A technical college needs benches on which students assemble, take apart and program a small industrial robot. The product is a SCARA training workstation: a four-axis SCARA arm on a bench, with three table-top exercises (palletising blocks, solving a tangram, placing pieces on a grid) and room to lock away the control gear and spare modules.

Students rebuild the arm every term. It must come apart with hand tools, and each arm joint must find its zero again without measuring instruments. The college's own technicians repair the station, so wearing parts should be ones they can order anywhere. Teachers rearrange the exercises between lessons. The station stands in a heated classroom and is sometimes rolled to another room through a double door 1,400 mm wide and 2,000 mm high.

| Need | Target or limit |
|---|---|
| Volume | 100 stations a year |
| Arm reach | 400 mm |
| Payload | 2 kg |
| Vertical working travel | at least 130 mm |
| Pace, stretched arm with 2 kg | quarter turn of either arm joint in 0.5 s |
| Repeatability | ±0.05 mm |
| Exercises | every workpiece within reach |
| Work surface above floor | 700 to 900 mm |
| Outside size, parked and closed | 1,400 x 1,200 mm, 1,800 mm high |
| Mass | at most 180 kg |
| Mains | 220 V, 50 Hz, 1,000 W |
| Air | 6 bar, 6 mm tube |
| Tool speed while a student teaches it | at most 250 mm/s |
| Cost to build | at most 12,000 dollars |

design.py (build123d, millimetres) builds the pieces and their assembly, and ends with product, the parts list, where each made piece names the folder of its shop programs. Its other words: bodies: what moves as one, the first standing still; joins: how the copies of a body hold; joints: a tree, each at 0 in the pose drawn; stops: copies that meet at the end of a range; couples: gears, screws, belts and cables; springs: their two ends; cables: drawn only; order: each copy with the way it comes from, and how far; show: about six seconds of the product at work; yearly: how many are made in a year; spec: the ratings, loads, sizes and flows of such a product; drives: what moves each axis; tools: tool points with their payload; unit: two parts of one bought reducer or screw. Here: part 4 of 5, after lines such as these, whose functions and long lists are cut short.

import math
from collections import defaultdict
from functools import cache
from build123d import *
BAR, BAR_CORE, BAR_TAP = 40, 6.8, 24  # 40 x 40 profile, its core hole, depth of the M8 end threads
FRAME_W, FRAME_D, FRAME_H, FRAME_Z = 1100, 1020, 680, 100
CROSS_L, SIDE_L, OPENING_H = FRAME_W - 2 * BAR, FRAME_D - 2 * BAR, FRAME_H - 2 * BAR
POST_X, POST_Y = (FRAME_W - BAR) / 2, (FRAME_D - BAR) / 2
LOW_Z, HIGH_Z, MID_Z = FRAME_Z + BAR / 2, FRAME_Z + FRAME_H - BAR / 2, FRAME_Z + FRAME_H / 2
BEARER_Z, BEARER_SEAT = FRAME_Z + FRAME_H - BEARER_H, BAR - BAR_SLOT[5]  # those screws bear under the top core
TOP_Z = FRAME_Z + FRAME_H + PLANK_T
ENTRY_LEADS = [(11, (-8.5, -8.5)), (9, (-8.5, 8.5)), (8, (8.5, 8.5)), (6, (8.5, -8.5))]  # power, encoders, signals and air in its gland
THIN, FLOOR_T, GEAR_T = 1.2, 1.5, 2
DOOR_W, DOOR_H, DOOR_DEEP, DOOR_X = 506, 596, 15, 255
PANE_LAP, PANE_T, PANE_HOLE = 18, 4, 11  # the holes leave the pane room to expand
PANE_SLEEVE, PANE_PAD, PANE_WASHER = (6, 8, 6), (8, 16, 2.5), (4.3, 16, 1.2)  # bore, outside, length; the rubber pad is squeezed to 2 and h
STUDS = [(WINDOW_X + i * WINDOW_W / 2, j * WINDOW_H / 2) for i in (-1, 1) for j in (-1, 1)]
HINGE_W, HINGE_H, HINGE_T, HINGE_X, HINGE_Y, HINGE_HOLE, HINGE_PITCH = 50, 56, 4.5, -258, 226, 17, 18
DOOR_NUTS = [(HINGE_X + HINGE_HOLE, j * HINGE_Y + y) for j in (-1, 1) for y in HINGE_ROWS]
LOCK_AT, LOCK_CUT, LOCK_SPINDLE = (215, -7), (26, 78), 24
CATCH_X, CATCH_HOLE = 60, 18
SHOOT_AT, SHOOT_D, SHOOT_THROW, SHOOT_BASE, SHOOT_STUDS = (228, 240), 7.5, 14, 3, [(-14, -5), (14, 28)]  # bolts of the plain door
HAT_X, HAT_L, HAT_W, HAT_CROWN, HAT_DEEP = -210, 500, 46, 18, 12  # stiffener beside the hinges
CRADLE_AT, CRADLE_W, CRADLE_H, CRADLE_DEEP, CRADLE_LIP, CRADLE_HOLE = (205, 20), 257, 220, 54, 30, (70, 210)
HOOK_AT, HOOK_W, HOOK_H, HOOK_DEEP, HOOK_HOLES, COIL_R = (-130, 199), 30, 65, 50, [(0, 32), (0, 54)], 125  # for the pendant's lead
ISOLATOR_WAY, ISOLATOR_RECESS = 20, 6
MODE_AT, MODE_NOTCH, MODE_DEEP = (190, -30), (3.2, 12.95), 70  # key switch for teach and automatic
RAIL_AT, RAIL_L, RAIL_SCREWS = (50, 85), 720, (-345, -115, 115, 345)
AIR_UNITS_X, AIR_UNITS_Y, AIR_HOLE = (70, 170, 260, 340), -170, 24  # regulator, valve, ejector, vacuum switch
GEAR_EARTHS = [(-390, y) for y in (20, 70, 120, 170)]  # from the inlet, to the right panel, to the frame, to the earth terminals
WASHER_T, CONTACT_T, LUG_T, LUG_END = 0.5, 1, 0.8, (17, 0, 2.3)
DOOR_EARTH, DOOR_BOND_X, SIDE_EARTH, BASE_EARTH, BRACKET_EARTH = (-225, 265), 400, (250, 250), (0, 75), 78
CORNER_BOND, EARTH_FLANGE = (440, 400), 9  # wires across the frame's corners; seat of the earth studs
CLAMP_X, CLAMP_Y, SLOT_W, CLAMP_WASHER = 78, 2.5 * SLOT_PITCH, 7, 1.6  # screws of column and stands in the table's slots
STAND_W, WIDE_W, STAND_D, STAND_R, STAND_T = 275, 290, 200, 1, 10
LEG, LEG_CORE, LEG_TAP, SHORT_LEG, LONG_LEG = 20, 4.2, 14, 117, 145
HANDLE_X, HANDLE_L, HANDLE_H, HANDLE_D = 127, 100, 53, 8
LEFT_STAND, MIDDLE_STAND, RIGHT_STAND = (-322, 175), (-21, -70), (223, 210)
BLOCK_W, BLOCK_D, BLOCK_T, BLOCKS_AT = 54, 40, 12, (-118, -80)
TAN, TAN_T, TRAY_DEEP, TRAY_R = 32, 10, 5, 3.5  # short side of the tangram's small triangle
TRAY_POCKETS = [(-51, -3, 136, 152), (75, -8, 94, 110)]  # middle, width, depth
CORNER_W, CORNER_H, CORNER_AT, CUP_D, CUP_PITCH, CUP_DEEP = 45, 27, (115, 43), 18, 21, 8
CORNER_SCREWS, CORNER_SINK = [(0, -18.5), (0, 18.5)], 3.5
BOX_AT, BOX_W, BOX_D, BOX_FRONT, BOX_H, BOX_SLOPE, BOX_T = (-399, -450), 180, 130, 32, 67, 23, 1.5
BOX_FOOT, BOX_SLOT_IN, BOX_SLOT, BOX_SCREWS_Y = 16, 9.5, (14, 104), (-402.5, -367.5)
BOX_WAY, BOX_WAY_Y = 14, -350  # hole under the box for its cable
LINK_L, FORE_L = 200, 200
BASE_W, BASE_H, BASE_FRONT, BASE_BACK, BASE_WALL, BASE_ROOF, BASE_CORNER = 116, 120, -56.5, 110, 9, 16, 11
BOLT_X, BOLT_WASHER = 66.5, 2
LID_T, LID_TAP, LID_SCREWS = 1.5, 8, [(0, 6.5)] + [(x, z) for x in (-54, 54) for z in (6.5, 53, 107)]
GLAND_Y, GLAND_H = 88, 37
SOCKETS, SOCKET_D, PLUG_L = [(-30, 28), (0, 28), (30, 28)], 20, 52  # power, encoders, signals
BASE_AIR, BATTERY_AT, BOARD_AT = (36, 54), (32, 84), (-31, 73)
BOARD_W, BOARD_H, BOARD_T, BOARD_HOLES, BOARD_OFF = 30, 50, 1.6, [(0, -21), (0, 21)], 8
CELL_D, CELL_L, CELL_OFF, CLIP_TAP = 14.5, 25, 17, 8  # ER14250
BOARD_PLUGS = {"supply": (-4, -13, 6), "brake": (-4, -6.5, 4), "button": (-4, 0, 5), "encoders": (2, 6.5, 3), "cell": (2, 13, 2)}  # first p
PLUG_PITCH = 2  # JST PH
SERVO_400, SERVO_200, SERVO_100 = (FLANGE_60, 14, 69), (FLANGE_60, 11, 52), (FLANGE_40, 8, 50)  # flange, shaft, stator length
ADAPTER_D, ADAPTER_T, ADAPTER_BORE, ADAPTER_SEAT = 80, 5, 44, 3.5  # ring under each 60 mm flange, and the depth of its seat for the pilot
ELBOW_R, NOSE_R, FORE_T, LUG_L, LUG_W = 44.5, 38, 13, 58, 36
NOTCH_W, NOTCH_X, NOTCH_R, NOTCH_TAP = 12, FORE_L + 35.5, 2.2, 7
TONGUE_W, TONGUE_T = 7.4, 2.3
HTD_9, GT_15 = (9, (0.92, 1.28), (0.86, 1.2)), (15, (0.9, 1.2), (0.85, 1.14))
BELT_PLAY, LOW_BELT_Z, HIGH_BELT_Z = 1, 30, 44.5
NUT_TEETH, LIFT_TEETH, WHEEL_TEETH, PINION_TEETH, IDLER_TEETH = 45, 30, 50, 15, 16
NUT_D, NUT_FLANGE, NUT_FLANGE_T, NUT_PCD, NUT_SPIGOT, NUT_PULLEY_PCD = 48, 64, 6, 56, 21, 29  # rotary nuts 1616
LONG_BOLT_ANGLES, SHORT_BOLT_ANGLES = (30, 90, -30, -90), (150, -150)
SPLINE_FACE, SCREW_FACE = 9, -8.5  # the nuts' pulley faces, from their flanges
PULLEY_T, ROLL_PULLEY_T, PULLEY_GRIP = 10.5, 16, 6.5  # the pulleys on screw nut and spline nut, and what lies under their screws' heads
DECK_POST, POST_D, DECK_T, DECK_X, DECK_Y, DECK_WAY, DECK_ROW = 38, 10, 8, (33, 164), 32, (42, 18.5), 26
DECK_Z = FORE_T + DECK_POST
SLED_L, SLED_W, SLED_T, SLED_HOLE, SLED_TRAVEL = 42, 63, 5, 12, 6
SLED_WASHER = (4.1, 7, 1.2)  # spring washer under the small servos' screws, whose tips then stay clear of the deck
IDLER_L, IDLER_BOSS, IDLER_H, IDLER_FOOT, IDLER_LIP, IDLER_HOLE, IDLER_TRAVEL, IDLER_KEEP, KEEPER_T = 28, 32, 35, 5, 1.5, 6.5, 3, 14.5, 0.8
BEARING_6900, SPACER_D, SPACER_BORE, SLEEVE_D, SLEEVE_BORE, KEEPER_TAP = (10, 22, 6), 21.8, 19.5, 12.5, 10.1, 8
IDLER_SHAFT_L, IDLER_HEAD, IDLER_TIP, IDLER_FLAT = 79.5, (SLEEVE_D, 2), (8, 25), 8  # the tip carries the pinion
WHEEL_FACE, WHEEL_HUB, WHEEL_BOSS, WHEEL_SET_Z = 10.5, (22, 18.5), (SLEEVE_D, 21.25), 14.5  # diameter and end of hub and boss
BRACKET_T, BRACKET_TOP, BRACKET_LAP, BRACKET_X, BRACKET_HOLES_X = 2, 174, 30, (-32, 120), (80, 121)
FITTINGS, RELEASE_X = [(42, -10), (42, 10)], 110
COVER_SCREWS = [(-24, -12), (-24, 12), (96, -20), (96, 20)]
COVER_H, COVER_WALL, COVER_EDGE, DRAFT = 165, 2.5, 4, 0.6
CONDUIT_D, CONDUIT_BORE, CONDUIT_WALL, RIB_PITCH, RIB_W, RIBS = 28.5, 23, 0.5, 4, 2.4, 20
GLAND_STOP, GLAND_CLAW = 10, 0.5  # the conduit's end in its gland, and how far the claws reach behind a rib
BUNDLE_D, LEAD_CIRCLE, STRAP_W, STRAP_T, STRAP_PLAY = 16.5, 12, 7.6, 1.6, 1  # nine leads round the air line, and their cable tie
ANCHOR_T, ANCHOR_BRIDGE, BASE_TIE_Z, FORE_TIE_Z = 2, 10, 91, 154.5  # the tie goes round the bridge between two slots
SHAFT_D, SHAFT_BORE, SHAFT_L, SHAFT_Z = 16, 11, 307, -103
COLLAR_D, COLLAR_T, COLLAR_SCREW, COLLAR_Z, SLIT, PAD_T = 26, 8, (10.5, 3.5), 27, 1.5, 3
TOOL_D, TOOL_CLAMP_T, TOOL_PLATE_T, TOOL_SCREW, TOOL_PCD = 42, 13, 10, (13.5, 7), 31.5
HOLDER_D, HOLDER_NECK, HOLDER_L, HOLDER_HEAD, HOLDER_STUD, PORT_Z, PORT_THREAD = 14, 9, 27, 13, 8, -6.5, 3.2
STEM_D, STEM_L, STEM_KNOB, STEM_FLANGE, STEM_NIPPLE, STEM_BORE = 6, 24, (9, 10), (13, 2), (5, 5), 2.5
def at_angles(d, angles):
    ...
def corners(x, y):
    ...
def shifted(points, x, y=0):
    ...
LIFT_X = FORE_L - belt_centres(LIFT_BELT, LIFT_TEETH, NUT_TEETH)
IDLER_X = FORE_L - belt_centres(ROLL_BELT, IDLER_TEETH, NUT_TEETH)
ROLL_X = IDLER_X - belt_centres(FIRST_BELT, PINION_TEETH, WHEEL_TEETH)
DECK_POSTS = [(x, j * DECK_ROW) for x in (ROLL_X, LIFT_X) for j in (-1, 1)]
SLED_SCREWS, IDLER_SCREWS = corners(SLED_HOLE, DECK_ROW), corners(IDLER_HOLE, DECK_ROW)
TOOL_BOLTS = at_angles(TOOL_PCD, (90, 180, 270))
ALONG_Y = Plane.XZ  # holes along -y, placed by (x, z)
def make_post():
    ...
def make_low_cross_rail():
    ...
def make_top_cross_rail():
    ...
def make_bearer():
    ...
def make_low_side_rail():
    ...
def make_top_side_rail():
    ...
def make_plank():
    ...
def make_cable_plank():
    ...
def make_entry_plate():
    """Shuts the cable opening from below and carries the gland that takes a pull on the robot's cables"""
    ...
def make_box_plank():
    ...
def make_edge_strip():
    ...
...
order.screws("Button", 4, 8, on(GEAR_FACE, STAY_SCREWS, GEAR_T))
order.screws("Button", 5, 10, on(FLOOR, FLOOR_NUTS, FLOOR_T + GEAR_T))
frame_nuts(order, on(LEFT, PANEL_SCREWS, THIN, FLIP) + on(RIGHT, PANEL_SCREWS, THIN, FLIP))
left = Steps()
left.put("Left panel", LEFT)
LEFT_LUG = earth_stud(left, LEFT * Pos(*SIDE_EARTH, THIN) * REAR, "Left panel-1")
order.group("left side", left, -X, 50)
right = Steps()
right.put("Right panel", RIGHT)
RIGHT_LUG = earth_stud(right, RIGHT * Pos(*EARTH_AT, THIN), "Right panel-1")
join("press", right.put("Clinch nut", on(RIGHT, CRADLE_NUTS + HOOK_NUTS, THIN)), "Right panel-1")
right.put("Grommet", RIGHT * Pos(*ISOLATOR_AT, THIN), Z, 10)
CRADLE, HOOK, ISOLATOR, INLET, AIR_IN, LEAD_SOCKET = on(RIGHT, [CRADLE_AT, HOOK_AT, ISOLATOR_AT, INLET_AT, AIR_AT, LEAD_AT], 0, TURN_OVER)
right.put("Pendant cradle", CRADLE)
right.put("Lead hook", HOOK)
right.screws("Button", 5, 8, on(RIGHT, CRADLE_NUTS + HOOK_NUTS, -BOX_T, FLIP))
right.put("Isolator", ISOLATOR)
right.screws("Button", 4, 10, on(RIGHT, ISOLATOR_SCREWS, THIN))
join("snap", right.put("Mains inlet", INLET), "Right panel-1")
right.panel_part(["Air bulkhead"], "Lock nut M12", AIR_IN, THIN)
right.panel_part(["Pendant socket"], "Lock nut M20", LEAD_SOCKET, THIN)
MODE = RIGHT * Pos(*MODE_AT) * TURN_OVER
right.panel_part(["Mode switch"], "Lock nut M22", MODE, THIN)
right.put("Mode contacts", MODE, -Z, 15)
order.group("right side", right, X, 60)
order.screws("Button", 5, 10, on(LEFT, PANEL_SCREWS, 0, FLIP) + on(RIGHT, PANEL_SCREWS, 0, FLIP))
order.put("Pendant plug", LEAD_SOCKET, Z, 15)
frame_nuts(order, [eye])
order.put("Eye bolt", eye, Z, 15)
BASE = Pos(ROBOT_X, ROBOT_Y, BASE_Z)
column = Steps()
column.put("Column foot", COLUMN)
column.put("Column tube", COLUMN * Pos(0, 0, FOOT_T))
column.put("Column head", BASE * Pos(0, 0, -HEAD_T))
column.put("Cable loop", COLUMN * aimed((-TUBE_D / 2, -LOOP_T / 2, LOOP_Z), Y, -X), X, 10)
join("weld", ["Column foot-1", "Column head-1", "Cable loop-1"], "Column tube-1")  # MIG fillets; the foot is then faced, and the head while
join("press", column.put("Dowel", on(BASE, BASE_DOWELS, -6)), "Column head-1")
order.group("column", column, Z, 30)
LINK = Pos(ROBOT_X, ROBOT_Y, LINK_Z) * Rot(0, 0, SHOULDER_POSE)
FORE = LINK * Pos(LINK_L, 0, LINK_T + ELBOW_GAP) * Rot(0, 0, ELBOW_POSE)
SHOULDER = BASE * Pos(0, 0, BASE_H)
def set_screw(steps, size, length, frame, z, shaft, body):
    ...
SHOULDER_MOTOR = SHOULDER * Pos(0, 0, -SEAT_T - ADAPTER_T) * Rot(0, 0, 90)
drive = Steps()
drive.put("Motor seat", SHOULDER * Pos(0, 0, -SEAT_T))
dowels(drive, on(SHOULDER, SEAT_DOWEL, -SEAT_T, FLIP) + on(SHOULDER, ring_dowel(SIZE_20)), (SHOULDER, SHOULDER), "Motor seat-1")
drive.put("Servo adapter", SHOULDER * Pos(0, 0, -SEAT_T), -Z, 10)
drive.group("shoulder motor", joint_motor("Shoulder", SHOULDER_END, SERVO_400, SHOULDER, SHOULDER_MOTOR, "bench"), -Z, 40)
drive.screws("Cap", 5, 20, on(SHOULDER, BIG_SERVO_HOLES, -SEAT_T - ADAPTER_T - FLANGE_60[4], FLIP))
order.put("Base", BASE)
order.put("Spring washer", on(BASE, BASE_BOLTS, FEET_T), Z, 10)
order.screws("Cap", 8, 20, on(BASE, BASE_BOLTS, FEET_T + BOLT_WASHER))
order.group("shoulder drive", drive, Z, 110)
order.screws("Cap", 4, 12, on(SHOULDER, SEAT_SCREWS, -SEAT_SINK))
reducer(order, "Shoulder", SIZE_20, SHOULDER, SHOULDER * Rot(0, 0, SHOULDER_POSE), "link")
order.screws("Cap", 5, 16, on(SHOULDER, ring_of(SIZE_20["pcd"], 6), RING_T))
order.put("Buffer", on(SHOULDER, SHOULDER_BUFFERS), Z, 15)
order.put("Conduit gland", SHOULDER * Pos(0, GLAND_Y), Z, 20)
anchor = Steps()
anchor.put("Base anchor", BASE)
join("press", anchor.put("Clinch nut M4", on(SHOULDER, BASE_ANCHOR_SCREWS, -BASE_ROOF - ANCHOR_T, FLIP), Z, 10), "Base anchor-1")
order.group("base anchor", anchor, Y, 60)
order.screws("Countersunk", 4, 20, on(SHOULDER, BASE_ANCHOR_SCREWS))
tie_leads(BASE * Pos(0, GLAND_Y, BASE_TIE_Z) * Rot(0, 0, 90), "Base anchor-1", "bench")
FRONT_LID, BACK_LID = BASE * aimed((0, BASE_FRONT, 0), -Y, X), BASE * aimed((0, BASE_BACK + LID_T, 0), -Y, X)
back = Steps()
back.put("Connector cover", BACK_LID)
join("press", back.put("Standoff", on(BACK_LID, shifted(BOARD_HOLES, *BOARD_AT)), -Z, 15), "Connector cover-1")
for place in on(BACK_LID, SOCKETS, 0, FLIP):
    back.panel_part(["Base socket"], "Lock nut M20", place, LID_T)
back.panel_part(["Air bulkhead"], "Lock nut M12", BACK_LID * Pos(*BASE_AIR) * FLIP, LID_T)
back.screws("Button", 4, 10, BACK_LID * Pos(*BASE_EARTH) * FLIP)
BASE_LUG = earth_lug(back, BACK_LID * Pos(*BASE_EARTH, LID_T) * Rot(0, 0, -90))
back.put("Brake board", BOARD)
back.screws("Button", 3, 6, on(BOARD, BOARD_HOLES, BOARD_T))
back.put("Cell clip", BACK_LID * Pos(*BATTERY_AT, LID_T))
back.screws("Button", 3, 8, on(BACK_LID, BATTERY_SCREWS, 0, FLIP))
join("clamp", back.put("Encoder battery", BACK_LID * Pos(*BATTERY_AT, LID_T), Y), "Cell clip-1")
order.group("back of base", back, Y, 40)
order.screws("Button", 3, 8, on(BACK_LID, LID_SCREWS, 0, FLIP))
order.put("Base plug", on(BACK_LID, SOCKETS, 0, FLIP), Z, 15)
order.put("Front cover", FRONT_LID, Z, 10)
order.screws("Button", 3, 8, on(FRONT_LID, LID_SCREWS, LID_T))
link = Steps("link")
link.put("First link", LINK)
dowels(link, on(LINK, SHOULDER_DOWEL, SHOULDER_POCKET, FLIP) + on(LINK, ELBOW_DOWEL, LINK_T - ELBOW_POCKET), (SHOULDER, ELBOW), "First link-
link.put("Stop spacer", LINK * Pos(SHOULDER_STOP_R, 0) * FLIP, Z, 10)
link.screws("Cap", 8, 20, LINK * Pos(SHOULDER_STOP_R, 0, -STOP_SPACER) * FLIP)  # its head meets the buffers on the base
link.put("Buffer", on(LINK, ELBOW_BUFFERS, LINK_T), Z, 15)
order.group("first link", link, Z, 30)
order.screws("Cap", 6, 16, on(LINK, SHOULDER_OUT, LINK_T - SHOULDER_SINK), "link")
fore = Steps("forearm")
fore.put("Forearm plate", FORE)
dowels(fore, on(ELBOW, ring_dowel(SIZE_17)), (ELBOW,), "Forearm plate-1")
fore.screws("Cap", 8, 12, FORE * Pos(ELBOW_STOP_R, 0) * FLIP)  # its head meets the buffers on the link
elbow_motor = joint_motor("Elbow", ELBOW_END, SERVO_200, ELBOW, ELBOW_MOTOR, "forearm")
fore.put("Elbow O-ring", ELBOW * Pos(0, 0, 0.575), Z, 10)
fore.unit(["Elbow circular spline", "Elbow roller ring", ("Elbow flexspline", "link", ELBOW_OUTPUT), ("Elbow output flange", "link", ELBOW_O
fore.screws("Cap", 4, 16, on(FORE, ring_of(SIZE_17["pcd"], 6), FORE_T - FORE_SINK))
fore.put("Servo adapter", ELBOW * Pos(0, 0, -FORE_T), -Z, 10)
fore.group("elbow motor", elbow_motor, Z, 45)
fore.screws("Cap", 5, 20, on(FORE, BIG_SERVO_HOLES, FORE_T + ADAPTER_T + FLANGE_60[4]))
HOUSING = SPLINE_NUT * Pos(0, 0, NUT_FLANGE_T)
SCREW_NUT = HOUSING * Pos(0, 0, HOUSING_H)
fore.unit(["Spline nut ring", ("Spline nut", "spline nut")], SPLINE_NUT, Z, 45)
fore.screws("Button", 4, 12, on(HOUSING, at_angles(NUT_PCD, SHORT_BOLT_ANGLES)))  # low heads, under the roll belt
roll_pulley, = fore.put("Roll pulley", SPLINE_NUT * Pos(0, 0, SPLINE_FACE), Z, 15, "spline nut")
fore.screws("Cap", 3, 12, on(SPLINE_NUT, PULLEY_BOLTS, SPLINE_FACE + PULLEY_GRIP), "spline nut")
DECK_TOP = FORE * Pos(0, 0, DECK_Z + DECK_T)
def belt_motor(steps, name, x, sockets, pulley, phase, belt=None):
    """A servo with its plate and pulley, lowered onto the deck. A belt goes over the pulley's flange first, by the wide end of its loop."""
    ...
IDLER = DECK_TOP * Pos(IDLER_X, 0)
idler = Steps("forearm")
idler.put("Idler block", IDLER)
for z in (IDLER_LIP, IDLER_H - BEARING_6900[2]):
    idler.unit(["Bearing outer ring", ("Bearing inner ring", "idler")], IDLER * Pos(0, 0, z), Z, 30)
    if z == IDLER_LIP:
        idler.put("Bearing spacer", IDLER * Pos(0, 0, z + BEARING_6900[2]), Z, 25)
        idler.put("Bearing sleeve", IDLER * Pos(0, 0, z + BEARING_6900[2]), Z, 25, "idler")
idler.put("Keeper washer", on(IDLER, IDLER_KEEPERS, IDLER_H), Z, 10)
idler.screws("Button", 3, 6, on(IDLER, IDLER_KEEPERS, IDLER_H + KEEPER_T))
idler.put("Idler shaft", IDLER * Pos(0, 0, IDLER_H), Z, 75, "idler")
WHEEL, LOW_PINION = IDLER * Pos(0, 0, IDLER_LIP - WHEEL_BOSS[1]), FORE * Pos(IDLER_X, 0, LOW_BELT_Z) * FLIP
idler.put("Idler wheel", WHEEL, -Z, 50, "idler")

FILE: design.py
set_screw(idler, 4, 6, WHEEL, WHEEL_SET_Z, BEARING_6900[0], "idler")
idler_pinion, = idler.put("Idler pinion", LOW_PINION, Z, 30, "idler")
set_screw(idler, 3, 4, LOW_PINION, pulley_set_z(GT_15), IDLER_TIP[0], "idler")
deck = Steps("forearm")
deck.put("Motor deck", FORE * Pos(0, 0, DECK_Z))
deck.group("idler", idler, way_of(FORE, X), 100)
deck.screws("Cap", 4, 12, on(IDLER, IDLER_SCREWS, IDLER_FOOT))
deck.put("Deck post", on(FORE, DECK_POSTS, FORE_T), -Z, 20)
deck.screws("Countersunk", 4, 16, on(DECK_TOP, DECK_POSTS))
# Both roll belts go on slack while their pulleys are open from below. Once the deck is down, a spring balance draws the idler back along its
# slots with 220 N (110 N a span, so that the slack span still has 17 N at 4 N m) and then the roll motor with 80 N, and each is screwed tight.
belt_motor(deck, "Roll", ROLL_X, X, "Pinion", 0)
deck.put("First belt", FORE * Pos(ROLL_X, 0, HIGH_BELT_Z), -Z, 40)
deck.put("Roll belt", FORE * Pos(IDLER_X, 0, LOW_BELT_Z), -Z, 25)
fore.group("deck", deck, Z, 90)
fore.screws("Cap", 4, 16, on(FORE, DECK_POSTS, FORE_SINK, FLIP))

SHAFT = FORE * Pos(FORE_L, 0, SHAFT_Z)
TOOL = Pos(SHAFT.position)
screw = Steps("forearm")
screw.unit(["Screw nut ring", ("Screw nut", "screw nut"), ("Spline shaft", "shaft", SHAFT)], SCREW_NUT)
lift_pulley, = screw.put("Nut pulley", SCREW_NUT * Pos(0, 0, SCREW_FACE) * FLIP, Z, 170, "screw nut")
screw.screws("Cap", 3, 12, on(SCREW_NUT, PULLEY_BOLTS, SCREW_FACE - PULLEY_GRIP, FLIP), "screw nut")
screw.put("Nut housing", HOUSING, -Z, 170)
screw.screws("Cap", 4, 12, on(SCREW_NUT, at_angles(NUT_PCD, SHORT_BOLT_ANGLES), NUT_FLANGE_T))
# The lift motor goes in with its belt and is pushed forward in its slots. The screw nut's pulley, which has no flange, is lowered into the slack loop;
# then the motor is drawn back with 80 N and screwed tight.
belt_motor(fore, "Lift", LIFT_X, -X, "Lift pulley", 180 / LIFT_TEETH, "Lift belt")
fore.group("screw spline", screw, Z, 180)
fore.screws("Cap", 4, 60, on(SCREW_NUT, at_angles(NUT_PCD, LONG_BOLT_ANGLES), NUT_FLANGE_T))
low_pad, = fore.put("Stop pad", TOOL * Pos(0, 0, COLLAR_Z + COLLAR_T), -Z, 45, "shaft")
collar, = fore.put("Stop collar", TOOL * Pos(0, 0, COLLAR_Z), -Z, 45, "shaft")
fore.screws("Cap", 2.5, 10, TOOL * aimed((*COLLAR_SCREW, COLLAR_Z + COLLAR_T / 2), Y), "shaft")
high_pad, = fore.put("Stop pad", TOOL * Pos(0, 0, SHAFT_L - PAD_T), Z, 10, "shaft")
stop_cap, = fore.put("Stop cap", TOOL * Pos(0, 0, SHAFT_L), Z, 20, "shaft")
joins += [[collar, "Spline shaft-1", "clamp"], [low_pad, collar, "glue"], [high_pad, stop_cap, "glue"]]

ROOF = FORE * Pos(0, 0, BRACKET_TOP)
bracket = Steps("forearm")
bracket.put("Harness bracket", FORE)
for y, way in ((-DECK_Y, Z), (DECK_Y + BRACKET_T, -Z)):
    join("weld", bracket.put("Bracket leg", FORE * Pos(0, y) * ALONG_Y.location, way, 10), "Harness bracket-1")  # four spot welds each
BRACKET_LUG = earth_stud(bracket, ROOF * Pos(BRACKET_EARTH, 0, -BRACKET_T) * TURN_OVER, "Harness bracket-1")
join("press", bracket.put("Clinch nut M4", on(ROOF, COVER_SCREWS, -BRACKET_T, FLIP), Z, 10), "Harness bracket-1")
bracket.panel_part(["Conduit gland"], "Lock nut M32", ROOF, BRACKET_T, 20)
for place in on(ROOF, FITTINGS):
    bracket.panel_part(["Air bulkhead"], "Lock nut M12", place, BRACKET_T, 20)
bracket.panel_part(["Brake release button"], "Lock nut M12", ROOF * Pos(RELEASE_X, 0), BRACKET_T, 20)
stirrup, ears = Steps("forearm"), [FORE * aimed((x, j * DECK_Y, z), Y * j) for x, z in FORE_ANCHOR_SCREWS for j in SIDES]
stirrup.put("Forearm anchor", FORE)
join("press", stirrup.put("Clinch nut M4", [p * Pos(0, 0, -BRACKET_T - ANCHOR_T) * FLIP for p in ears], Z, 10), "Forearm anchor-1")
bracket.group("forearm anchor", stirrup, -Z, 130)
bracket.screws("Button", 4, 10, [p * Pos(0, 0, BRACKET_T) for p in ears])
fore.group("bracket", bracket, Z, 130)
fore.screws("Button", 4, 8, [FORE * aimed((x, j * (DECK_Y + BRACKET_T), DECK_Z + DECK_T / 2), Y * j) for x in BRACKET_HOLES_X for j in SIDES])
order.group("forearm", fore, Z, 130)
order.screws("Cap", 5, 12, on(LINK, ELBOW_OUT, ELBOW_SINK, FLIP), "link")
# Conduit and cover are threaded onto the leads before these go through the forearm's gland; the cover waits up the conduit while they are plugged in and tied.
tie_leads(FORE * Pos(0, 0, FORE_TIE_Z), "Forearm anchor-1", "forearm")
order.put("Cover", FORE * Pos(0, 0, FORE_T), Z, 230, "forearm")
# The cover's five screws have a nylon patch and go in dry, to spare its ABS; beyond the patch's drag the M4 get 0.3 N m, the M3 0.1 N m.
order.screws("Button", 4, 8, on(FORE, COVER_SCREWS, FORE_T + COVER_H), "forearm")
order.screws("Button", 3, 8, FORE * aimed((NOTCH_X + TONGUE_T, 0, FORE_T / 2), X), "forearm")
for k, (gland, body) in enumerate(((SHOULDER * Pos(0, GLAND_Y), "bench"), (ROOF, "forearm")), 1):
    join("snap", [f"Conduit gland-{k}"], *order.put("Conduit end", gland * Pos(0, 0, GLAND_STOP), Z, 35, body))
RISER = ROOF * Pos(*FITTINGS[1], 6)
join("press", order.put("Air tube", RISER, Z, 20, "forearm"), "Air bulkhead-4")  # gripped by the collet of a push-in fitting
join("press", order.put("Reducing union", RISER * Pos(0, 0, 25), Z, 20, "forearm"), "Air tube-1")  # likewise

CLAMP, HOLDER = TOOL * REAR, TOOL * Pos(0, 0, -TOOL_PLATE_T)
join("clamp", order.put("Tool clamp", CLAMP, -Z, 20, "shaft"), "Spline shaft-1")
order.screws("Cap", 5, 20, CLAMP * aimed((*TOOL_SCREW, TOOL_CLAMP_T / 2), Y), "shaft")
order.put("Tool plate", CLAMP * Pos(0, 0, -TOOL_PLATE_T), -Z, 10, "shaft")
order.screws("Cap", 4, 16, on(CLAMP, TOOL_BOLTS, TOOL_SINK - TOOL_PLATE_T, FLIP), "shaft")
STEM, SPRING = HOLDER * Pos(0, 0, -HOLDER_L), HOLDER * Pos(0, 0, SPRING_Z)
holder, stem, spring = order.unit([("Cup holder", "shaft"), ("Cup stem", "plunger", STEM), ("Cup spring", "shaft", SPRING)], HOLDER, -Z, 15)
order.put("Tool fitting", HOLDER * aimed((HOLDER_D / 2, 0, PORT_Z), X), Z, 10, "shaft")
CUP = STEM * Pos(0, 0, -STEM_L)
join("snap", order.put("Suction cup", CUP, -Z, 10, "plunger"), stem)


# ---- Stands and workpieces. The stands are clamped where an exercise needs them; here every workpiece lies within the arm's reach, the outer red blocks
# and the outer corner cups only just, 397 from the shoulder's axis.
def stand(name, place, width, leg_piece, leg_length, tray_steps):
    steps, low = Steps(), Pos(*place, TOP_Z)
    steps.put("Wide stand plate" if width == WIDE_W else "Stand plate", low)
    steps.put(leg_piece, on(low, leg_places(width), STAND_T))
    steps.screws("Countersunk", 5, 20, on(low, leg_places(width), 0, FLIP))
    steps.put("Handle", on(low, [(i * HANDLE_X, 0) for i in SIDES], STAND_T))
    steps.screws("Countersunk", 4, 16, on(low, HANDLE_SCREWS, 0, FLIP))
    table_nuts(6, on(low, corners(CLAMP_X, CLAMP_Y)))
    order.group(name, steps, Z, 20)
    clamp_down(on(low, corners(CLAMP_X, CLAMP_Y), STAND_T))
    tray_steps(low * Pos(0, 0, STAND_T + leg_length))
    top = low * Pos(0, 0, 2 * STAND_T + leg_length)
    order.screws("Countersunk", 5, 20, on(top, leg_places(width)))
    return top


def grid_tray(place):
    steps = Steps()
    steps.put("Grid tray", place)
    steps.put("Grid plate", place * Pos(0, 0, STAND_T))
    steps.screws("Countersunk", 4, 16, on(place, GRID_SCREWS, 0, FLIP))
    steps.put("Corner block", on(place, corners(*CORNER_AT), STAND_T))
    steps.screws("Cap", 3, 30, on(place, CORNER_THREADS, STAND_T + CORNER_H - CORNER_SINK))
    order.group("grid", steps, Z, 20)


blocks = stand("left stand", LEFT_STAND, WIDE_W, "Short leg", SHORT_LEG, lambda p: order.put("Block tray", p, Z, 20))
puzzle = stand("middle stand", MIDDLE_STAND, STAND_W, "Long leg", LONG_LEG, lambda p: order.put("Tangram tray", p, Z, 20))
stand("right stand", RIGHT_STAND, STAND_W, "Short leg", SHORT_LEG, grid_tray)
pallet = blocks * Pos(BLOCKS_AT[0], BLOCKS_AT[1] + BLOCK_D / 2)
for piece, columns in (("Red block", (0.5, 1.5)), ("Blue block", (2.25, 2.75))):
    join("rests", order.put(piece, on(pallet, [(c * BLOCK_W, r * BLOCK_D) for c in columns for r in range(3)]), Z, 20), "Block tray-1")
for piece, y in (("White block", -58), ("Nest block", 26)):
    join("rests", order.put(piece, blocks * Pos(92, y), Z, 20), "Block tray-1")
figure = puzzle * Pos(TRAY_POCKETS[0][0], -17, -TRAY_DEEP)
for piece, x, y, turn in (("Yellow triangle", -0.3, 0.3, 90), ("Red triangle", 0.3, 0.3, 0), ("Blue triangle", -TAN - 0.9, -TAN - 0.3, 90), ("Green square", -TAN - 0.3, -TAN - 0.3, 0),
                          ("Peach triangle", 0.3, -TAN - 0.3, 0), ("Orange parallelogram", 1.2, -TAN - 0.3, 0), ("Purple triangle", 171, 60, 180)):
    join("rests", order.put(piece, figure * Pos(x, y) * Rot(0, 0, turn), Z, 20), "Tangram tray-1")

# ---- Button box
BOX = Pos(*BOX_AT, TOP_Z)
DESK = BOX * BOX_FACE.location
box = Steps()
box.put("Box hood", BOX)
join("weld", box.put("Right box cheek", BOX * Pos(BOX_W / 2 - BOX_T, 0), X, 10) + box.put("Left box cheek", BOX * Pos(BOX_T - BOX_W / 2, 0), -X, 10), "Box hood-1")  # TIG at the corners
for cap, places in (("Steel button cap", PLAIN_BUTTONS), ("Green button cap", [GREEN_BUTTON]), ("Red button cap", [RED_BUTTON])):
    for place in on(DESK, places):
        box.panel_part(["Button body", cap], "Lock nut M19", place, BOX_T, 40)
box.panel_part(["Stop body", "Stop mushroom"], "Lock nut M22", DESK * Pos(*STOP_BUTTON), BOX_T, 40)
box_screws = [Pos(BOX_AT[0] + i * (BOX_W / 2 + BOX_SLOT_IN), y, TOP_Z + BOX_T) for i in SIDES for y in BOX_SCREWS_Y]
table_nuts(5, box_screws)
order.put("Cable bush", Pos(BOX_AT[0], BOX_WAY_Y, TOP_Z), Z, 30)
join("snap", ["Cable bush-1"], "Box plank-1")
order.group("button box", box, Z, 20)
order.screws("Cap", 5, 10, box_screws)

# ---- Doors
door_joints, door_stops, door_earths = [], [], []

for half, end in ((Pos(), "front"), (REAR, "rear")):
    for i in SIDES[::-1]:
        name = f"{end} {'lock' if i > 0 else 'plain'} door"
        for catch_place in (half * Pos(i * CATCH_X, -POST_Y, MID_Z + OPENING_H / 2) * TURN_OVER, half * Pos(i * CATCH_X, -POST_Y, MID_Z - OPENING_H / 2)):
            catch_screws = on(catch_place, [(-CATCH_HOLE, 0), (CATCH_HOLE, 0)])
            frame_nuts(order, catch_screws)
            catch, = order.put("Door catch", catch_place, Z, 20)
            order.screws("Cap", 5, 12, [p * Pos(0, 0, 4) for p in catch_screws])
        place, door = half * aimed((i * DOOR_X, -FRAME_D / 2, MID_Z), Y, -X * i), Steps(name)
        skin, = door.put("Lock door" if i > 0 else "Plain door", place)
        join("weld", door.put("Door stiffener", place * Pos(HAT_X, 0, THIN), Z, 20), skin)  # spot welds 50 apart along both flanges
        shoots = {"low bolt": place * Pos(*SHOOT_AT), "top bolt": place * Pos(SHOOT_AT[0], -SHOOT_AT[1]) * REAR} if i < 0 else {}
        join("weld", door.put("Stud", on(place, STUDS, THIN) + [p for shoot in shoots.values() for p in on(shoot, SHOOT_STUDS, THIN)], Z, 10), skin)
        door_earths.append((name, earth_stud(door, place * Pos(DOOR_EARTH[0], i * DOOR_EARTH[1], THIN), skin), DOOR_BONDS[end, i]))
        join("press", door.put("Clinch nut", on(place, DOOR_NUTS, THIN), Z, 10), skin)
        door.put("Window", place * Pos(0, 0, THIN), Z, 20)
        door.put("Pane sleeve", on(place, STUDS, THIN), Z, 20)  # the nut tightens on the sleeve, not on the pane
        door.put("Pane pad", on(place, STUDS, THIN + (PANE_T + PANE_SLEEVE[2] - PANE_PAD[2]) / 2), Z, 15)
        door.put("Pane washer", on(place, STUDS, THIN + PANE_SLEEVE[2]), Z, 15)
        door.put("Flange nut", on(place, STUDS, THIN + PANE_SLEEVE[2] + PANE_WASHER[2]), Z, 15)
        hinge = {"name": name, "type": "hinge", "on": "bench", "moves": name, "at": point(place, (HINGE_X, 0, -HINGE_T)), "axis": way_of(place, Y), "range": [0, 180], "holds_by": [catch, skin]}
        if i > 0:
            lock = place * Pos(*LOCK_AT)
            door.unit(["Lock body", "Lock handle", "Lock cylinder"], lock, -Z, 25)
            door.put("Lock clamp", lock, Z, 20)
            door.screws("Button", 4, 8, on(lock, LOCK_SCREWS, LOCK_DEEP + 2))
            tongue, = door.put("Lock tongue", lock, Z, 20, f"{end} lock")
            hinge["after"] = {f"{end} lock": 90}
        barrels = {}
        for bolt, shoot in shoots.items():
            barrels[bolt] = door.unit(["Shoot body", ("Shoot bolt", f"{end} {bolt}")], shoot, Z, 20)
            door.put("Flange nut", on(shoot, SHOOT_STUDS, THIN + SHOOT_BASE), Z, 15)
        leaves = [door.unit([("Frame leaf", "bench"), "Door leaf"], p, -Z, 15) for p in on(place, [(HINGE_X, j * HINGE_Y) for j in SIDES])]
        door.screws("Countersunk", 5, 10, on(place, DOOR_NUTS, -HINGE_T, FLIP))
        order.group(name, door, way_of(place, -Z), 40)
        order.screws("Countersunk", 5, 16, on(place, shifted(DOOR_NUTS, -2 * HINGE_HOLE), -HINGE_T, FLIP))
        door_joints.append(hinge)
        door_stops += [{"joint": name, "at": 0, "between": [skin, catch]}, {"joint": name, "at": 180, "between": leaves[0]}]
        if i > 0:
            door_joints.append({"name": f"{end} lock", "type": "hinge", "on": name, "moves": f"{end} lock", "at": point(lock, (0, LOCK_SPINDLE, 0)), "axis": way_of(lock), "range": [0, 90], "holds_by": "hand"})
        for bolt, shoot in shoots.items():
            # The bolts are drawn back; they are shot before the other door is locked behind this one.
            door_joints.append({"name": f"{end} {bolt}", "type": "slide", "on": name, "moves": f"{end} {bolt}", "at": point(shoot, (0, 0, BAR / 2)), "axis": way_of(shoot, Y), "range": [0, SHOOT_THROW], "holds_by": barrels[bolt]})
PENDANT = CRADLE * Pos(0, BOX_T, BOX_T)
order.append({"put": [copy_of("Teach pendant", PENDANT, "bench")], "path": [[0, 0, CRADLE_LIP], [70, 0, 0]]})
join("rests", ["Teach pendant-1"], "Pendant cradle-1")


# ================================================================ Cables and air lines
def run(body, frame, points, radius):
    """Points and directions along straight lines whose corners are rounded."""
    points = [Vector(*p) for p in points]
    ways = [(b - a).normalized() for a, b in zip(points, points[1:])]
    marks = [(points[0], ways[0])]
    for corner, a, b in zip(points[1:], ways, ways[1:]):
        back = radius * math.tan(math.radians(a.get_angle(b)) / 2)
        marks += [(corner - a * back, a), (corner + b * back, b)]
    marks.append((points[-1], ways[-1]))
    return [[body, point(frame, p), way_of(frame, w)] for k, (p, w) in enumerate(marks) if k == 0 or (p - marks[k - 1][0]).length > 1]


def cable(d, through, finish="black rubber"):
    cables.append({"d": d, "finish": finish, "through": through})


cables, WORLD = [], Pos()
GLAND_LOW, GLAND_HIGH = (SHOULDER * Pos(0, GLAND_Y)).position, ROOF.position
SPAN = Vector(GLAND_HIGH.X - GLAND_LOW.X, GLAND_HIGH.Y - GLAND_LOW.Y)
OVER, ASIDE, CREST_Z = SPAN.normalized(), Z.cross(SPAN.normalized()), 1606


def conduit(out=0, aside=0):
    """The arch between the conduit's straight ends, so far outside and beside its middle."""
    low, high, straight = GLAND_LOW - OVER * out + ASIDE * aside, GLAND_HIGH + OVER * out + ASIDE * aside, Z * (GLAND_STOP + RIBS * RIB_PITCH)
    crest = GLAND_LOW + SPAN * 0.58 + ASIDE * aside + Z * (CREST_Z + out - GLAND_LOW.Z)
    return [[body, point(WORLD, p), way_of(WORLD, w)] for body, p, w in (("bench", low + straight, Z), ("link", crest, OVER), ("forearm", high + straight, -Z))]


def harness(d, angle, in_base, in_forearm, finish="black rubber"):
    """One lead from the back of the base through both ties and the conduit. The angle is its place in the bundle, from the forearm's length;
    the points run toward the gland in the base and away from it in the forearm."""
    fx, fy = at_angles(LEAD_CIRCLE, [angle])[0] if angle is not None else (0, 0)
    offset = (ROOF * Pos(fx, fy)).position - GLAND_HIGH
    arch = conduit(offset.dot(OVER), offset.dot(ASIDE))
    bx, by, _ = point(BASE.inverse(), arch[0][1])
    low = run("bench", BASE, in_base + [(bx, by, BASE_TIE_Z - 16), (bx, by, BASE_H)], 3.2 * d)
    high = run("forearm", FORE, [(fx, fy, BRACKET_TOP), (fx, fy, in_forearm[0]), *in_forearm[1:]], 3.1 * d)
    cable(d, low + arch + high, finish)


def from_socket(k, x, z):
    sx, sz = SOCKETS[k][0] + x, SOCKETS[k][1] + z
    return [(sx, BASE_BACK + LID_T - 14, sz), (sx, 70 + z, sz)]


def from_board(plug, y=66, pin=3):
    x, z = BOARD_AT[0] + BOARD_PLUGS[plug][0] + (pin - 1) * PLUG_PITCH, BOARD_AT[1] + BOARD_PLUGS[plug][1]
    return [(x, BASE_BACK + LID_T - BOARD_OFF - BOARD_T, z), (x, y, z)]


# Rails: 220 V, 4.5 A from the inlet through isolator, breaker, filter and two contactors in series to the controller's four drives, and on through the
#   power plug (9 A a pin) and a lead with earth to each servo. Each drive's current limit is set to what its gearing bears: shoulder 3.3 A (1.49 N m x 50 x 0.75 = 56 N m),
#   elbow 2.25 A (0.9 x 50 x 0.75 = 34), roll 1.6 A (0.465 x 9.375 x 0.92 = 4). The lift gets 3.3 A (450 N) only to change speed, and trips when it pushes with more
#   than 1.1 A (160 N: 32 N m on the elbow's bearing, which bears 64, and 64 N m on the shoulder's, which bears 91).
#   24 V, 5 A from the power supply, ahead of the contactors, to the controller's logic and the pendant (1.9 A), PLC, both safety relays and both contactor coils (1.4 A),
#   valve (0.13 A), vacuum switch and, by the controller's brake output and the brake board, the lift brake (0.3 A).
#   5 V, 1 A from the controller through the encoder plug to each 17-bit encoder; 3.6 V from the cell in the base, through the board, keeps their counts.
# Stop, category 1: the buttons on box and pendant open both channels of the first safety relay, which one plain button on the box resets.
#   The second relay resets itself, and the key switch on the right side picks what its two channels watch. At teach, two NO contacts give them the pendant's
#   enabling switch; at automatic, two NC contacts give them the guard's terminals (bridged where no guard is set up), so the pendant may lie in its cradle.
#   The third NO and NC tell the controller the mode, and at teach it keeps to 250 mm/s. Turning the key opens both channels; it comes out in both positions.
#   The contacts of the two relays lie in series. The instant ones make the drives brake at their limits, which takes 0.2 s from full speed; 0.3 s later the delayed
#   ones drop both contactors and open the brake output. The lift's brake closes, and the drives' dynamic-brake relays short the windings. A mirror contact of each
#   contactor lies in each relay's reset loop, so that a welded one bars a restart, and a program starts again only by the green button. The 24 V stay on, and
#   the button on the forearm can still free the shaft. The box's other five buttons and the vacuum switch are PLC inputs.
#   Of the 26 ways of the terminal blocks the box takes 12, the key switch 9 and the guard 4.
# Earth: from the inlet to a screw of its own on the electrical plate. From the plate to the earth terminals, and from these by a wire each to the controller's earth
#   screw, the filter, the power supply and the PLC; from the controller by the power plug to base, forearm and servos. From the plate also to the right panel and the
#   right rail; across three corners to the other top rails; from these to the left panel and each door; by toothed screws and nuts to planks and posts.
# Air: regulator at 5 bar, valve, ejector; with the valve off, the cup vents through the ejector's silencer. The first fitting on the forearm is a spare.
cable(CONDUIT_D, conduit(), "black plastic")
TOP_OF_DECK, WIRE, UNDER_TIE = DECK_Z + DECK_T + SLED_T, 4.5, FORE_TIE_Z - 18.5
for angle, k, y, z in ((158, 0, 7, 50), (-157, 1, -7, 68)):  # elbow
    harness(WIRE, angle, from_socket(k, -4, 4), [UNDER_TIE, (-33.5, y, 108), (-33.5, y, FORE_T + ADAPTER_T + z)])
for angle, k, y, z in ((-66, 0, -7, 47), (37, 1, 4, 65)):  # roll
    harness(WIRE, angle, from_socket(k, 4, 4), [UNDER_TIE, (ROLL_X + 23.5, y, 146), (ROLL_X + 23.5, y, TOP_OF_DECK + z)])
harness(WIRE, 113, from_socket(0, 4, -4), [UNDER_TIE, (50, 23, UNDER_TIE), (LIFT_X - 44, 7, UNDER_TIE), (LIFT_X - 44, 7, TOP_OF_DECK + 41.5), (LIFT_X - 27, 7, TOP_OF_DECK + 41.5)])  # lift
harness(WIRE, -112, from_socket(1, 4, -4), [UNDER_TIE, (60, -17, 140), (98, -7, TOP_OF_DECK + 91.5), (LIFT_X - 27, -7, TOP_OF_DECK + 91.5)])
harness(3, 75, from_board("brake", 84), [141, (50, 22, 141), (98, 7, TOP_OF_DECK + 73.5), (LIFT_X - 27, 7, TOP_OF_DECK + 73.5)])  # brake
harness(3, -27, from_board("button", 80), [141, (RELEASE_X, 0, 141), (RELEASE_X, 0, BRACKET_TOP - 13)])  # release button
harness(6, None, [(BASE_AIR[0], BASE_BACK + LID_T - 15, BASE_AIR[1]), (BASE_AIR[0], 58, BASE_AIR[1])], [134, (*FITTINGS[1], 134), (*FITTINGS[1], BRACKET_TOP - 15)], "blue plastic")
for k, y, z in ((0, 7, -60.5), (1, -7, -78.5)):  # shoulder
    cable(WIRE, [["bench", point(SHOULDER_MOTOR, (37, y, z)), [0, 1, 0]], ["bench", point(BASE, from_socket(k, -4, -4)[0]), [0, 1, 0]]])
cable(3, run("bench", BASE, from_socket(2, 0, 0)[:1] + [(30, 62, 28), *from_board("supply", 62)[::-1]], 10))  # 24 V and brake output to the board
for side, colour, y, pin in ((1, "red plastic", 50, 1), (-1, "black plastic", 53, 2)):  # each pole of the cell to its pin on the board
    x, pole, past = BATTERY_AT[0], BATTERY_AT[1] + side * CELL_L / 2, BATTERY_AT[1] + side * (CELL_L / 2 + 5.5)
    cable(1.3, run("bench", BASE, [(x, BASE_BACK - CELL_OFF, pole), (x, BASE_BACK - CELL_OFF, past), (x, y, past), *from_board("cell", y, pin)[::-1]], 4.2), colour)
cable(2, run("bench", BASE, [*from_board("encoders", 88, 1), (0, 88, 28), from_socket(1, 0, 0)[0]], 7), "red plastic")  # board to the encoders


def coil():
    """The coiled vacuum tube, from the union on the cover down behind the forearm to the tool; it pulls out to 2 m for the lift and the roll."""
    spine = Edge.make_spline([(FORE * Pos(*p)).position for p in ((52, 36, 224), (66, 56, 190), (100, 60, 110), (146, 58, 10), (175, 53, -60), (184, 56, -96), (192, 49, -108), (205, 36, -108))])
    top, turns, per_turn, r = (RISER * Pos(0, 0, 55)).position, 26, 4, 12
    marks, count = [["forearm", point(WORLD, top), [0, 0, 1]]], turns * per_turn
    for k in range(count + 1):
        down, turn = spine % (k / count), 2 * math.pi * k / per_turn
        u = (X - down * X.dot(down)).normalized()
        radial, onward = u * math.cos(turn) + u.cross(down) * math.sin(turn), u.cross(down) * math.cos(turn) - u * math.sin(turn)
        marks.append(["forearm", point(WORLD, spine @ (k / count) + radial * r), way_of(WORLD, onward * r + down * spine.length / turns / (2 * math.pi))])
    return marks + [["shaft", point(HOLDER, (HOLDER_D / 2 + 14, 0, PORT_Z)), [-1, 0, 0]]]


cable(4, coil(), "black plastic")


def port(k):
    return point(CONTROLLER, (CONTROLLER_PORTS[k], 125, 110))


def terminal(unit, side, x=0):
    height = RAIL_UNITS[unit.rsplit("-", 1)[0]][1]
    return (rail_x[unit] + x, RAIL_AT[1] + side * height / 2, 30)


def from_above(end, height):
    return [(end[0], end[1], end[2] + height), end]


def through_entry(k):
    x, y, _ = point(ENTRY_GLAND, (*ENTRY_LEADS[k][1], 0))
    return [(x, y, TOP_Z + 14), (x, y, BEARER_Z - 50)]


for k, sag in enumerate((0, 12, 26)):  # power, encoders and signals, from the base down to the controller
    d, plug = ENTRY_LEADS[k][0], point(BACK_LID, (*SOCKETS[k], -PLUG_L))
    cable(d, run("bench", WORLD, [plug, (plug[0], 446 + 6 * k, plug[2]), (100 + sag, 444, 922 + sag * 0.9), *through_entry(k), *from_above(port(1 + k), 80)], 3.2 * d))
air_out, switch_out = point(BACK_LID, (*BASE_AIR, -17.5)), point(GEAR_FACE, (AIR_UNITS_X[3] + 27, AIR_UNITS_Y, 14))
cable(6, run("bench", WORLD, [air_out, (air_out[0], 420, air_out[2]), (104, 455, 962), *through_entry(3), (-420, 300, BEARER_Z - 50), (-420, switch_out[1], switch_out[2]), switch_out], 20), "#1440c8 plastic")
for (a, gap), (b, other) in zip(zip(AIR_UNITS_X, (32, 34, 28)), zip(AIR_UNITS_X[1:], (34, 28, 27))):  # regulator, valve, ejector, switch
    cable(6, run("bench", GEAR_FACE, [(a + gap, AIR_UNITS_Y, 14), (b - other, AIR_UNITS_Y, 14)], 20), "#1440c8 plastic")
air_in, regulator = point(AIR_IN, (0, 0, -15)), point(GEAR_FACE, (AIR_UNITS_X[0] - 32, AIR_UNITS_Y, 14))
cable(6, run("bench", WORLD, [air_in, (5, *air_in[1:]), (5, *regulator[1:]), regulator], 20), "#1440c8 plastic")


def on_plate(first, second, side, reach, d=5, x=0):
    a, b = terminal(first, side, x), terminal(second, side, -x)
    cable(d, run("bench", GEAR_FACE, [a, (a[0], RAIL_AT[1] + side * reach, 30), (b[0], RAIL_AT[1] + side * reach, 30), b], 3.2 * d), "grey plastic")


def to_terminal(points, piece, side, d, x=0, reach=110):
    end = terminal(piece, side, x)
    cable(d, run("bench", WORLD, [*points, point(GEAR_FACE, (end[0], RAIL_AT[1] + side * reach, 30)), point(GEAR_FACE, end)], 3.2 * d), "grey plastic")


on_plate("Circuit breaker-1", "Mains filter-1", 1, 70, 6)
on_plate("Mains filter-1", "Contactor-1", -1, 70, 6)
on_plate("Contactor-1", "Contactor-2", 1, 60, 6)
on_plate("Circuit breaker-1", "Power supply-1", 1, 105, 5, -10)
on_plate("Contactor-1", "Safety relay-1", 1, 82, 4, -12)  # coil and mirror contact of each contactor
on_plate("Contactor-2", "Safety relay-1", 1, 68, 4, 12)
on_plate("Safety relay-1", "Safety relay-2", -1, 72, 6, 4)  # their contacts in series, the second's supply and its reset loop
on_plate("Safety relay-1", "Power supply-1", -1, 80, 4, 14)
on_plate("Power supply-1", "PLC-1", 1, 85, 4, -5)
on_plate("Safety relay-1", "Terminal blocks-1", -1, 98, 5, -4)  # the box's stop and reset
on_plate("Safety relay-2", "Terminal blocks-1", 1, 96, 5, 10)  # its two channels, through the key switch
on_plate("PLC-1", "Terminal blocks-1", 1, 75, 6, 30)
to_terminal(from_above(port(4), 52)[::-1], "Contactor-2", -1, 7, 0, 78)  # drives' supply
to_terminal(from_above(port(5), 36)[::-1], "Safety relay-1", -1, 5, -14, 94)  # pendant's stop, stop signal, brake's supply
to_terminal(from_above(port(6), 42)[::-1], "Power supply-1", -1, 4, 0, 88)  # controller's logic and pendant
to_terminal(from_above(port(7), 24)[::-1], "PLC-1", -1, 5, -25, 106)  # network
to_terminal(from_above(port(8), 18)[::-1], "Terminal blocks-1", -1, 5, 30, 114)  # pendant's enabling switch, and the mode to the controller
for k, x in ((1, 0), (3, 35)):  # valve and vacuum switch
    top = (AIR_UNITS_X[k], AIR_UNITS_Y + (13, 15)[k > 1], 35)
    to_terminal([point(GEAR_FACE, top), point(GEAR_FACE, (top[0], top[1] + 60, 35))], "PLC-1", -1, 4, x)
inlet, isolator = point(INLET, (0, 0, -24)), point(ISOLATOR, (0, 0, ISOLATOR_RECESS))
cable(7, run("bench", WORLD, [inlet, (480, *inlet[1:]), (480, isolator[1] + 3.6, isolator[2]), (isolator[0], isolator[1] + 3.6, isolator[2])], 23), "grey plastic")
to_terminal([(isolator[0], isolator[1] - 3.6, isolator[2]), (460, isolator[1] - 3.6, isolator[2]), (460, 160, 415)], "Circuit breaker-1", -1, 7)
mode = point(MODE, (0, 0, -MODE_DEEP))
to_terminal([mode, (450, *mode[1:]), (450, 230, 615), (-200, 230, 642)], "Terminal blocks-1", 1, 7, 15, 117)  # nine cores from the key switch


def tail(lug, length=16, frame=WORLD):
    """Where a wire leaves its lug, and a point further on."""
    return [point(frame.inverse() * lug, Vector(LUG_END) + X * along) for along in (0, length)]


def earth_wire(points, door="bench"):
    marks = run("bench", WORLD, points, 10)
    cable(3, [[door, *mark[1:]] for mark in marks[:2]] + marks[2:], EARTH_GREEN)


EARTH_GREEN, earth_in = "#7fb02a plastic", tail(GEAR_LUGS[0], 90)
earth_wire([(*inlet[:2], inlet[2] - 14), (earth_in[1][0], inlet[1], inlet[2] - 14), *earth_in[::-1]])
earth_wire([*tail(GEAR_LUGS[1], 60), *tail(RIGHT_LUG, 30)[::-1]])
earth_wire([*tail(GEAR_LUGS[2], 70), (490, 205, 640), *tail(MAIN_BOND, 28)[::-1]])
earth_wire([tail(GEAR_LUGS[3])[0], point(GEAR_FACE, (rail_x["Earth terminals-1"], GEAR_EARTHS[3][1], 30)), point(GEAR_FACE, terminal("Earth terminals-1", 1))])
controller_earth, earth_way = tail(CONTROLLER_LUG, 90, GEAR_FACE), terminal("Earth terminals-1", -1, -10)
cable(3, run("bench", GEAR_FACE, [*controller_earth, (earth_way[0], controller_earth[1][1], 30), earth_way], 10), EARTH_GREEN)
for unit, way, x, reach in (("Mains filter-1", 10, -14, 60), ("Power supply-1", 5, 14, 122), ("PLC-1", 0, -45, 127)):
    a, b = terminal("Earth terminals-1", -1, way), terminal(unit, -1, x)
    cable(3, run("bench", GEAR_FACE, [a, (a[0], RAIL_AT[1] - reach, 30), (b[0], RAIL_AT[1] - reach, 30), b], 10), EARTH_GREEN)
for cross, side in CORNER_BONDS:
    earth_wire([*tail(cross, 22), *tail(side, 22)[::-1]])
earth_wire([*tail(LEFT_LUG, 30), (-490, 190, 710), *tail(LEFT_BOND, 30)[::-1]])
for name, lug, bond in door_earths:  # a loop that is long enough for the door's half turn
    earth_wire([*tail(lug, 90), point(bond, (110, 0, 35))[:2] + [HIGH_Z - BAR], *tail(bond, 55)[::-1]], name)
base_earth, earth_pin = tail(BASE_LUG, 9, BASE), from_socket(0, 0, 0)[0]
cable(2.5, run("bench", BASE, [*base_earth, (0, 86, base_earth[1][2]), (earth_pin[0], 76, earth_pin[2]), earth_pin], 8), EARTH_GREEN)
fore_earth = tail(BRACKET_LUG, 9, FORE)
harness(2.5, 2, from_socket(0, 0, 4), [143, (*fore_earth[1][:2], 146), *fore_earth[::-1]], EARTH_GREEN)


def pendant_lead():
    """3.5 m from the pendant to its plug, hung in coils on the hook."""
    quarters, plug = 15, point(LEAD_SOCKET, (0, 0, PLUG_L))
    marks = [["bench", point(PENDANT, (125, 40, 25)), way_of(PENDANT, X)]]
    for k in range(quarters + 1):
        place = HOOK * Pos(0, BOX_T + 4.5 - COIL_R, 11 + 2 * k) * Rot(0, 0, 90 * k) * Pos(0, -COIL_R)
        marks.append(["bench", point(place), way_of(place, X)])
    last = marks[-1][1]
    return marks + run("bench", WORLD, [last, (*last[:2], last[2] - COIL_R), (plug[0] + 40, *plug[1:]), plug], 22)[1:]


cable(7, pendant_lead())
socket = point(LEAD_SOCKET, (0, 0, -14))
cable(7, run("bench", WORLD, [socket, (445, *socket[1:]), (445, port(0)[1], port(0)[2] + 55), *from_above(port(0), 55)], 22))
box_way = (BOX_AT[0], BOX_WAY_Y)
to_terminal([(*box_way, TOP_Z + 8), (*box_way, 700), (-460, -100, 635), (-460, 190, 635)], "Terminal blocks-1", 1, 7, 45)  # twelve cores from the button box
for place, deep in [(p, 35) for p in PLAIN_BUTTONS + [GREEN_BUTTON, RED_BUTTON]] + [(STOP_BUTTON, 34)]:  # two cores to each button, four to the stop
    pins = point(DESK, (*place, -deep))
    cable(2, run("bench", WORLD, [pins, (*box_way, pins[2]), (*box_way, TOP_Z + 8)], 6.4), "grey plastic")

if __name__ == "__main__":
    assembly = Compound(children=[
        *[place * make_post() for place in at["Post"]],  # Post
        *[place * make_nut_strip() for place in at["Nut strip"]],  # Nut strip
        *[place * make_low_cross_rail() for place in at["Low cross rail"]],  # Low cross rail
        *[place * make_low_side_rail() for place in at["Low side rail"]],  # Low side rail
        *[place * make_top_cross_rail() for place in at["Top cross rail"]],  # Top cross rail
        *[place * make_top_side_rail() for place in at["Top side rail"]],  # Top side rail
        *[place * make_bearer() for place in at["Bearer"]],  # Bearer
        *[place * make_clamp_plate() for place in at["Clamp plate"]],  # Clamp plate
        *[place * make_frame_screw() for place in at["Frame screw"]],  # Frame screw
        *[place * make_hole_cap() for place in at["Hole cap"]],  # Hole cap
        *[place * make_frame_nut(5) for place in at["Frame nut M5"]],  # Frame nut M5
        at["Floor"][0] * make_floor(),  # Floor-1
        *[place * make_clinch_nut(5) for place in at["Clinch nut"]],  # Clinch nut
        *[place * make_button_screw(5, 10) for place in at["Button screw M5x10"]],  # Button screw M5x10
        *[place * make_right_castor_plate() for place in at["Right castor plate"]],  # Right castor plate
        *[place * make_countersunk_screw(8, 20) for place in at["Countersunk screw M8x20"]],  # Countersunk screw M8x20
        *[place * make_countersunk_screw(5, 20) for place in at["Countersunk screw M5x20"]],  # Countersunk screw M5x20
        *[place * make_castor_top() for place in at["Castor top"]],  # Castor top
        *[place * make_castor_body() for place in at["Castor body"]],  # Castor body
        *[place * make_castor_thumbwheel() for place in at["Castor thumbwheel"]],  # Castor thumbwheel
        *[place * make_castor_foot() for place in at["Castor foot"]],  # Castor foot
        *[place * make_castor_wheel() for place in at["Castor wheel"]],  # Castor wheel
        *[place * make_cap_screw(8, 12) for place in at["Cap screw M8x12"]],  # Cap screw M8x12
        *[place * make_left_castor_plate() for place in at["Left castor plate"]],  # Left castor plate
        *[place * make_frame_nut(4) for place in at["Frame nut M4"]],  # Frame nut M4
        *[place * make_washer(4.1, 14.2, CONTACT_T) for place in at["Contact washer"]],  # Contact washer
        *[place * make_earth_lug() for place in at["Earth lug"]],  # Earth lug
        *[place * make_button_screw(4, 12) for place in at["Button screw M4x12"]],  # Button screw M4x12
        at["Electrical plate"][0] * make_electrical_plate(),  # Electrical plate-1
        *[place * make_plate_stay() for place in at["Plate stay"]],  # Plate stay
        *[place * make_clinch_nut(4) for place in at["Clinch nut M4"]],  # Clinch nut M4
        at["Mounting rail"][0] * make_mounting_rail(),  # Mounting rail-1
        *[place * make_button_screw(4, 6) for place in at["Button screw M4x6"]],  # Button screw M4x6
        at["Earth terminals"][0] * make_rail_unit(*RAIL_UNITS["Earth terminals"]),  # Earth terminals-1
        at["Circuit breaker"][0] * make_rail_unit(*RAIL_UNITS["Circuit breaker"]),  # Circuit breaker-1
        at["Mains filter"][0] * make_rail_unit(*RAIL_UNITS["Mains filter"]),  # Mains filter-1
        *[place * make_rail_unit(*RAIL_UNITS["Contactor"]) for place in at["Contactor"]],  # Contactor
        *[place * make_rail_unit(*RAIL_UNITS["Safety relay"]) for place in at["Safety relay"]],  # Safety relay
        at["Power supply"][0] * make_rail_unit(*RAIL_UNITS["Power supply"]),  # Power supply-1
        at["PLC"][0] * make_rail_unit(*RAIL_UNITS["PLC"]),  # PLC-1
        at["Terminal blocks"][0] * make_rail_unit(*RAIL_UNITS["Terminal blocks"]),  # Terminal blocks-1
        at["Controller"][0] * make_controller(),  # Controller-1
        *[place * make_button_screw(4, 8) for place in at["Button screw M4x8"]],  # Button screw M4x8
        at["Filter regulator"][0] * make_filter_regulator(),  # Filter regulator-1
        at["Solenoid valve"][0] * make_solenoid_valve(),  # Solenoid valve-1
        at["Vacuum ejector"][0] * make_vacuum_ejector(),  # Vacuum ejector-1
        at["Vacuum switch"][0] * make_vacuum_switch(),  # Vacuum switch-1
        *[place * make_lock_washer() for place in at["Lock washer"]],  # Lock washer
        *[place * make_plank() for place in at["Plank"]],  # Plank
        at["Box plank"][0] * make_box_plank(),  # Box plank-1
        at["Cable plank"][0] * make_cable_plank(),  # Cable plank-1
        *[place * make_plank_nut(5) for place in at["Plank nut M5"]],  # Plank nut M5
        at["Entry plate"][0] * make_entry_plate(),  # Entry plate-1
        at["Entry gland"][0] * make_entry_gland(),  # Entry gland-1
        at["Lock nut M40"][0] * make_lock_nut(40, 46, 6),  # Lock nut M40-1
        *[place * make_plank_nut(6) for place in at["Plank nut M6"]],  # Plank nut M6
        *[place * make_plank_screw() for place in at["Plank screw"]],  # Plank screw
        *[place * make_ball_nut() for place in at["Ball nut"]],  # Ball nut
        *[place * make_cap_screw(6, 35) for place in at["Cap screw M6x35"]],  # Cap screw M6x35
        *[place * make_edge_strip() for place in at["Edge strip"]],  # Edge strip
        at["Left panel"][0] * make_left_panel(),  # Left panel-1
        *[place * make_stud(EARTH_FLANGE, EARTH_STUD_L) for place in at["Earth stud"]],  # Earth stud
        *[place * make_flange_nut() for place in at["Flange nut"]],  # Flange nut
        at["Right panel"][0] * make_right_panel(),  # Right panel-1
        at["Grommet"][0] * make_grommet(),  # Grommet-1
        at["Pendant cradle"][0] * make_pendant_cradle(),  # Pendant cradle-1
        at["Lead hook"][0] * make_lead_hook(),  # Lead hook-1
        *[place * make_button_screw(5, 8) for place in at["Button screw M5x8"]],  # Button screw M5x8
        at["Isolator"][0] * make_isolator(),  # Isolator-1
        *[place * make_button_screw(4, 10) for place in at["Button screw M4x10"]],  # Button screw M4x10
        at["Mains inlet"][0] * make_mains_inlet(),  # Mains inlet-1
        *[place * make_air_bulkhead() for place in at["Air bulkhead"]],  # Air bulkhead
        *[place * make_lock_nut(12, 14, 3) for place in at["Lock nut M12"]],  # Lock nut M12
        at["Pendant socket"][0] * make_base_socket(),  # Pendant socket-1
        at["Pendant plug"][0] * make_base_plug(),  # Pendant plug-1
        at["Mode switch"][0] * make_mode_switch(),  # Mode switch-1
        at["Mode contacts"][0] * make_mode_contacts(),  # Mode contacts-1
        at["Eye bolt"][0] * make_eye_bolt(),  # Eye bolt-1
        at["Column foot"][0] * make_column_foot(),  # Column foot-1
        at["Column tube"][0] * make_column_tube(),  # Column tube-1
        at["Column head"][0] * make_column_head(),  # Column head-1
        at["Cable loop"][0] * make_cable_loop(),  # Cable loop-1
        *[place * make_dowel(6, 16) for place in at["Dowel"]],  # Dowel
        *[place * make_diamond_dowel() for place in at["Small dowel"]],  # Small dowel
        *[place * make_washer(6.4, 12, CLAMP_WASHER) for place in at["Washer M6"]],  # Washer M6
        *[place * make_cap_screw(6, 20) for place in at["Cap screw M6x20"]],  # Cap screw M6x20
        at["Motor seat"][0] * make_motor_seat(),  # Motor seat-1
        *[place * make_servo_adapter() for place in at["Servo adapter"]],  # Servo adapter
        at["Shoulder servo stator"][0] * make_servo_stator(*SERVO_400),  # Shoulder servo stator-1
        at["Shoulder servo rotor"][0] * make_servo_rotor(*SERVO_400),  # Shoulder servo rotor-1
        at["Shoulder servo encoder"][0] * make_servo_encoder(*SERVO_400[::2]),  # Shoulder servo encoder-1
        at["Shoulder hub"][0] * make_shoulder_hub(),  # Shoulder hub-1
        *[place * make_set_screw(4, 8) for place in at["Set screw M4x8"]],  # Set screw M4x8
        *[place * make_cap_screw(5, 16) for place in at["Cap screw M5x16"]],  # Cap screw M5x16
        at["Base"][0] * make_base(),  # Base-1
        *[place * make_spring_washer(8.7, 12.7, BOLT_WASHER) for place in at["Spring washer"]],  # Spring washer
        *[place * make_spring_washer(*SLED_WASHER) for place in at["Spring washer M4"]],  # Spring washer M4
        *[place * make_cap_screw(8, 20) for place in at["Cap screw M8x20"]],  # Cap screw M8x20
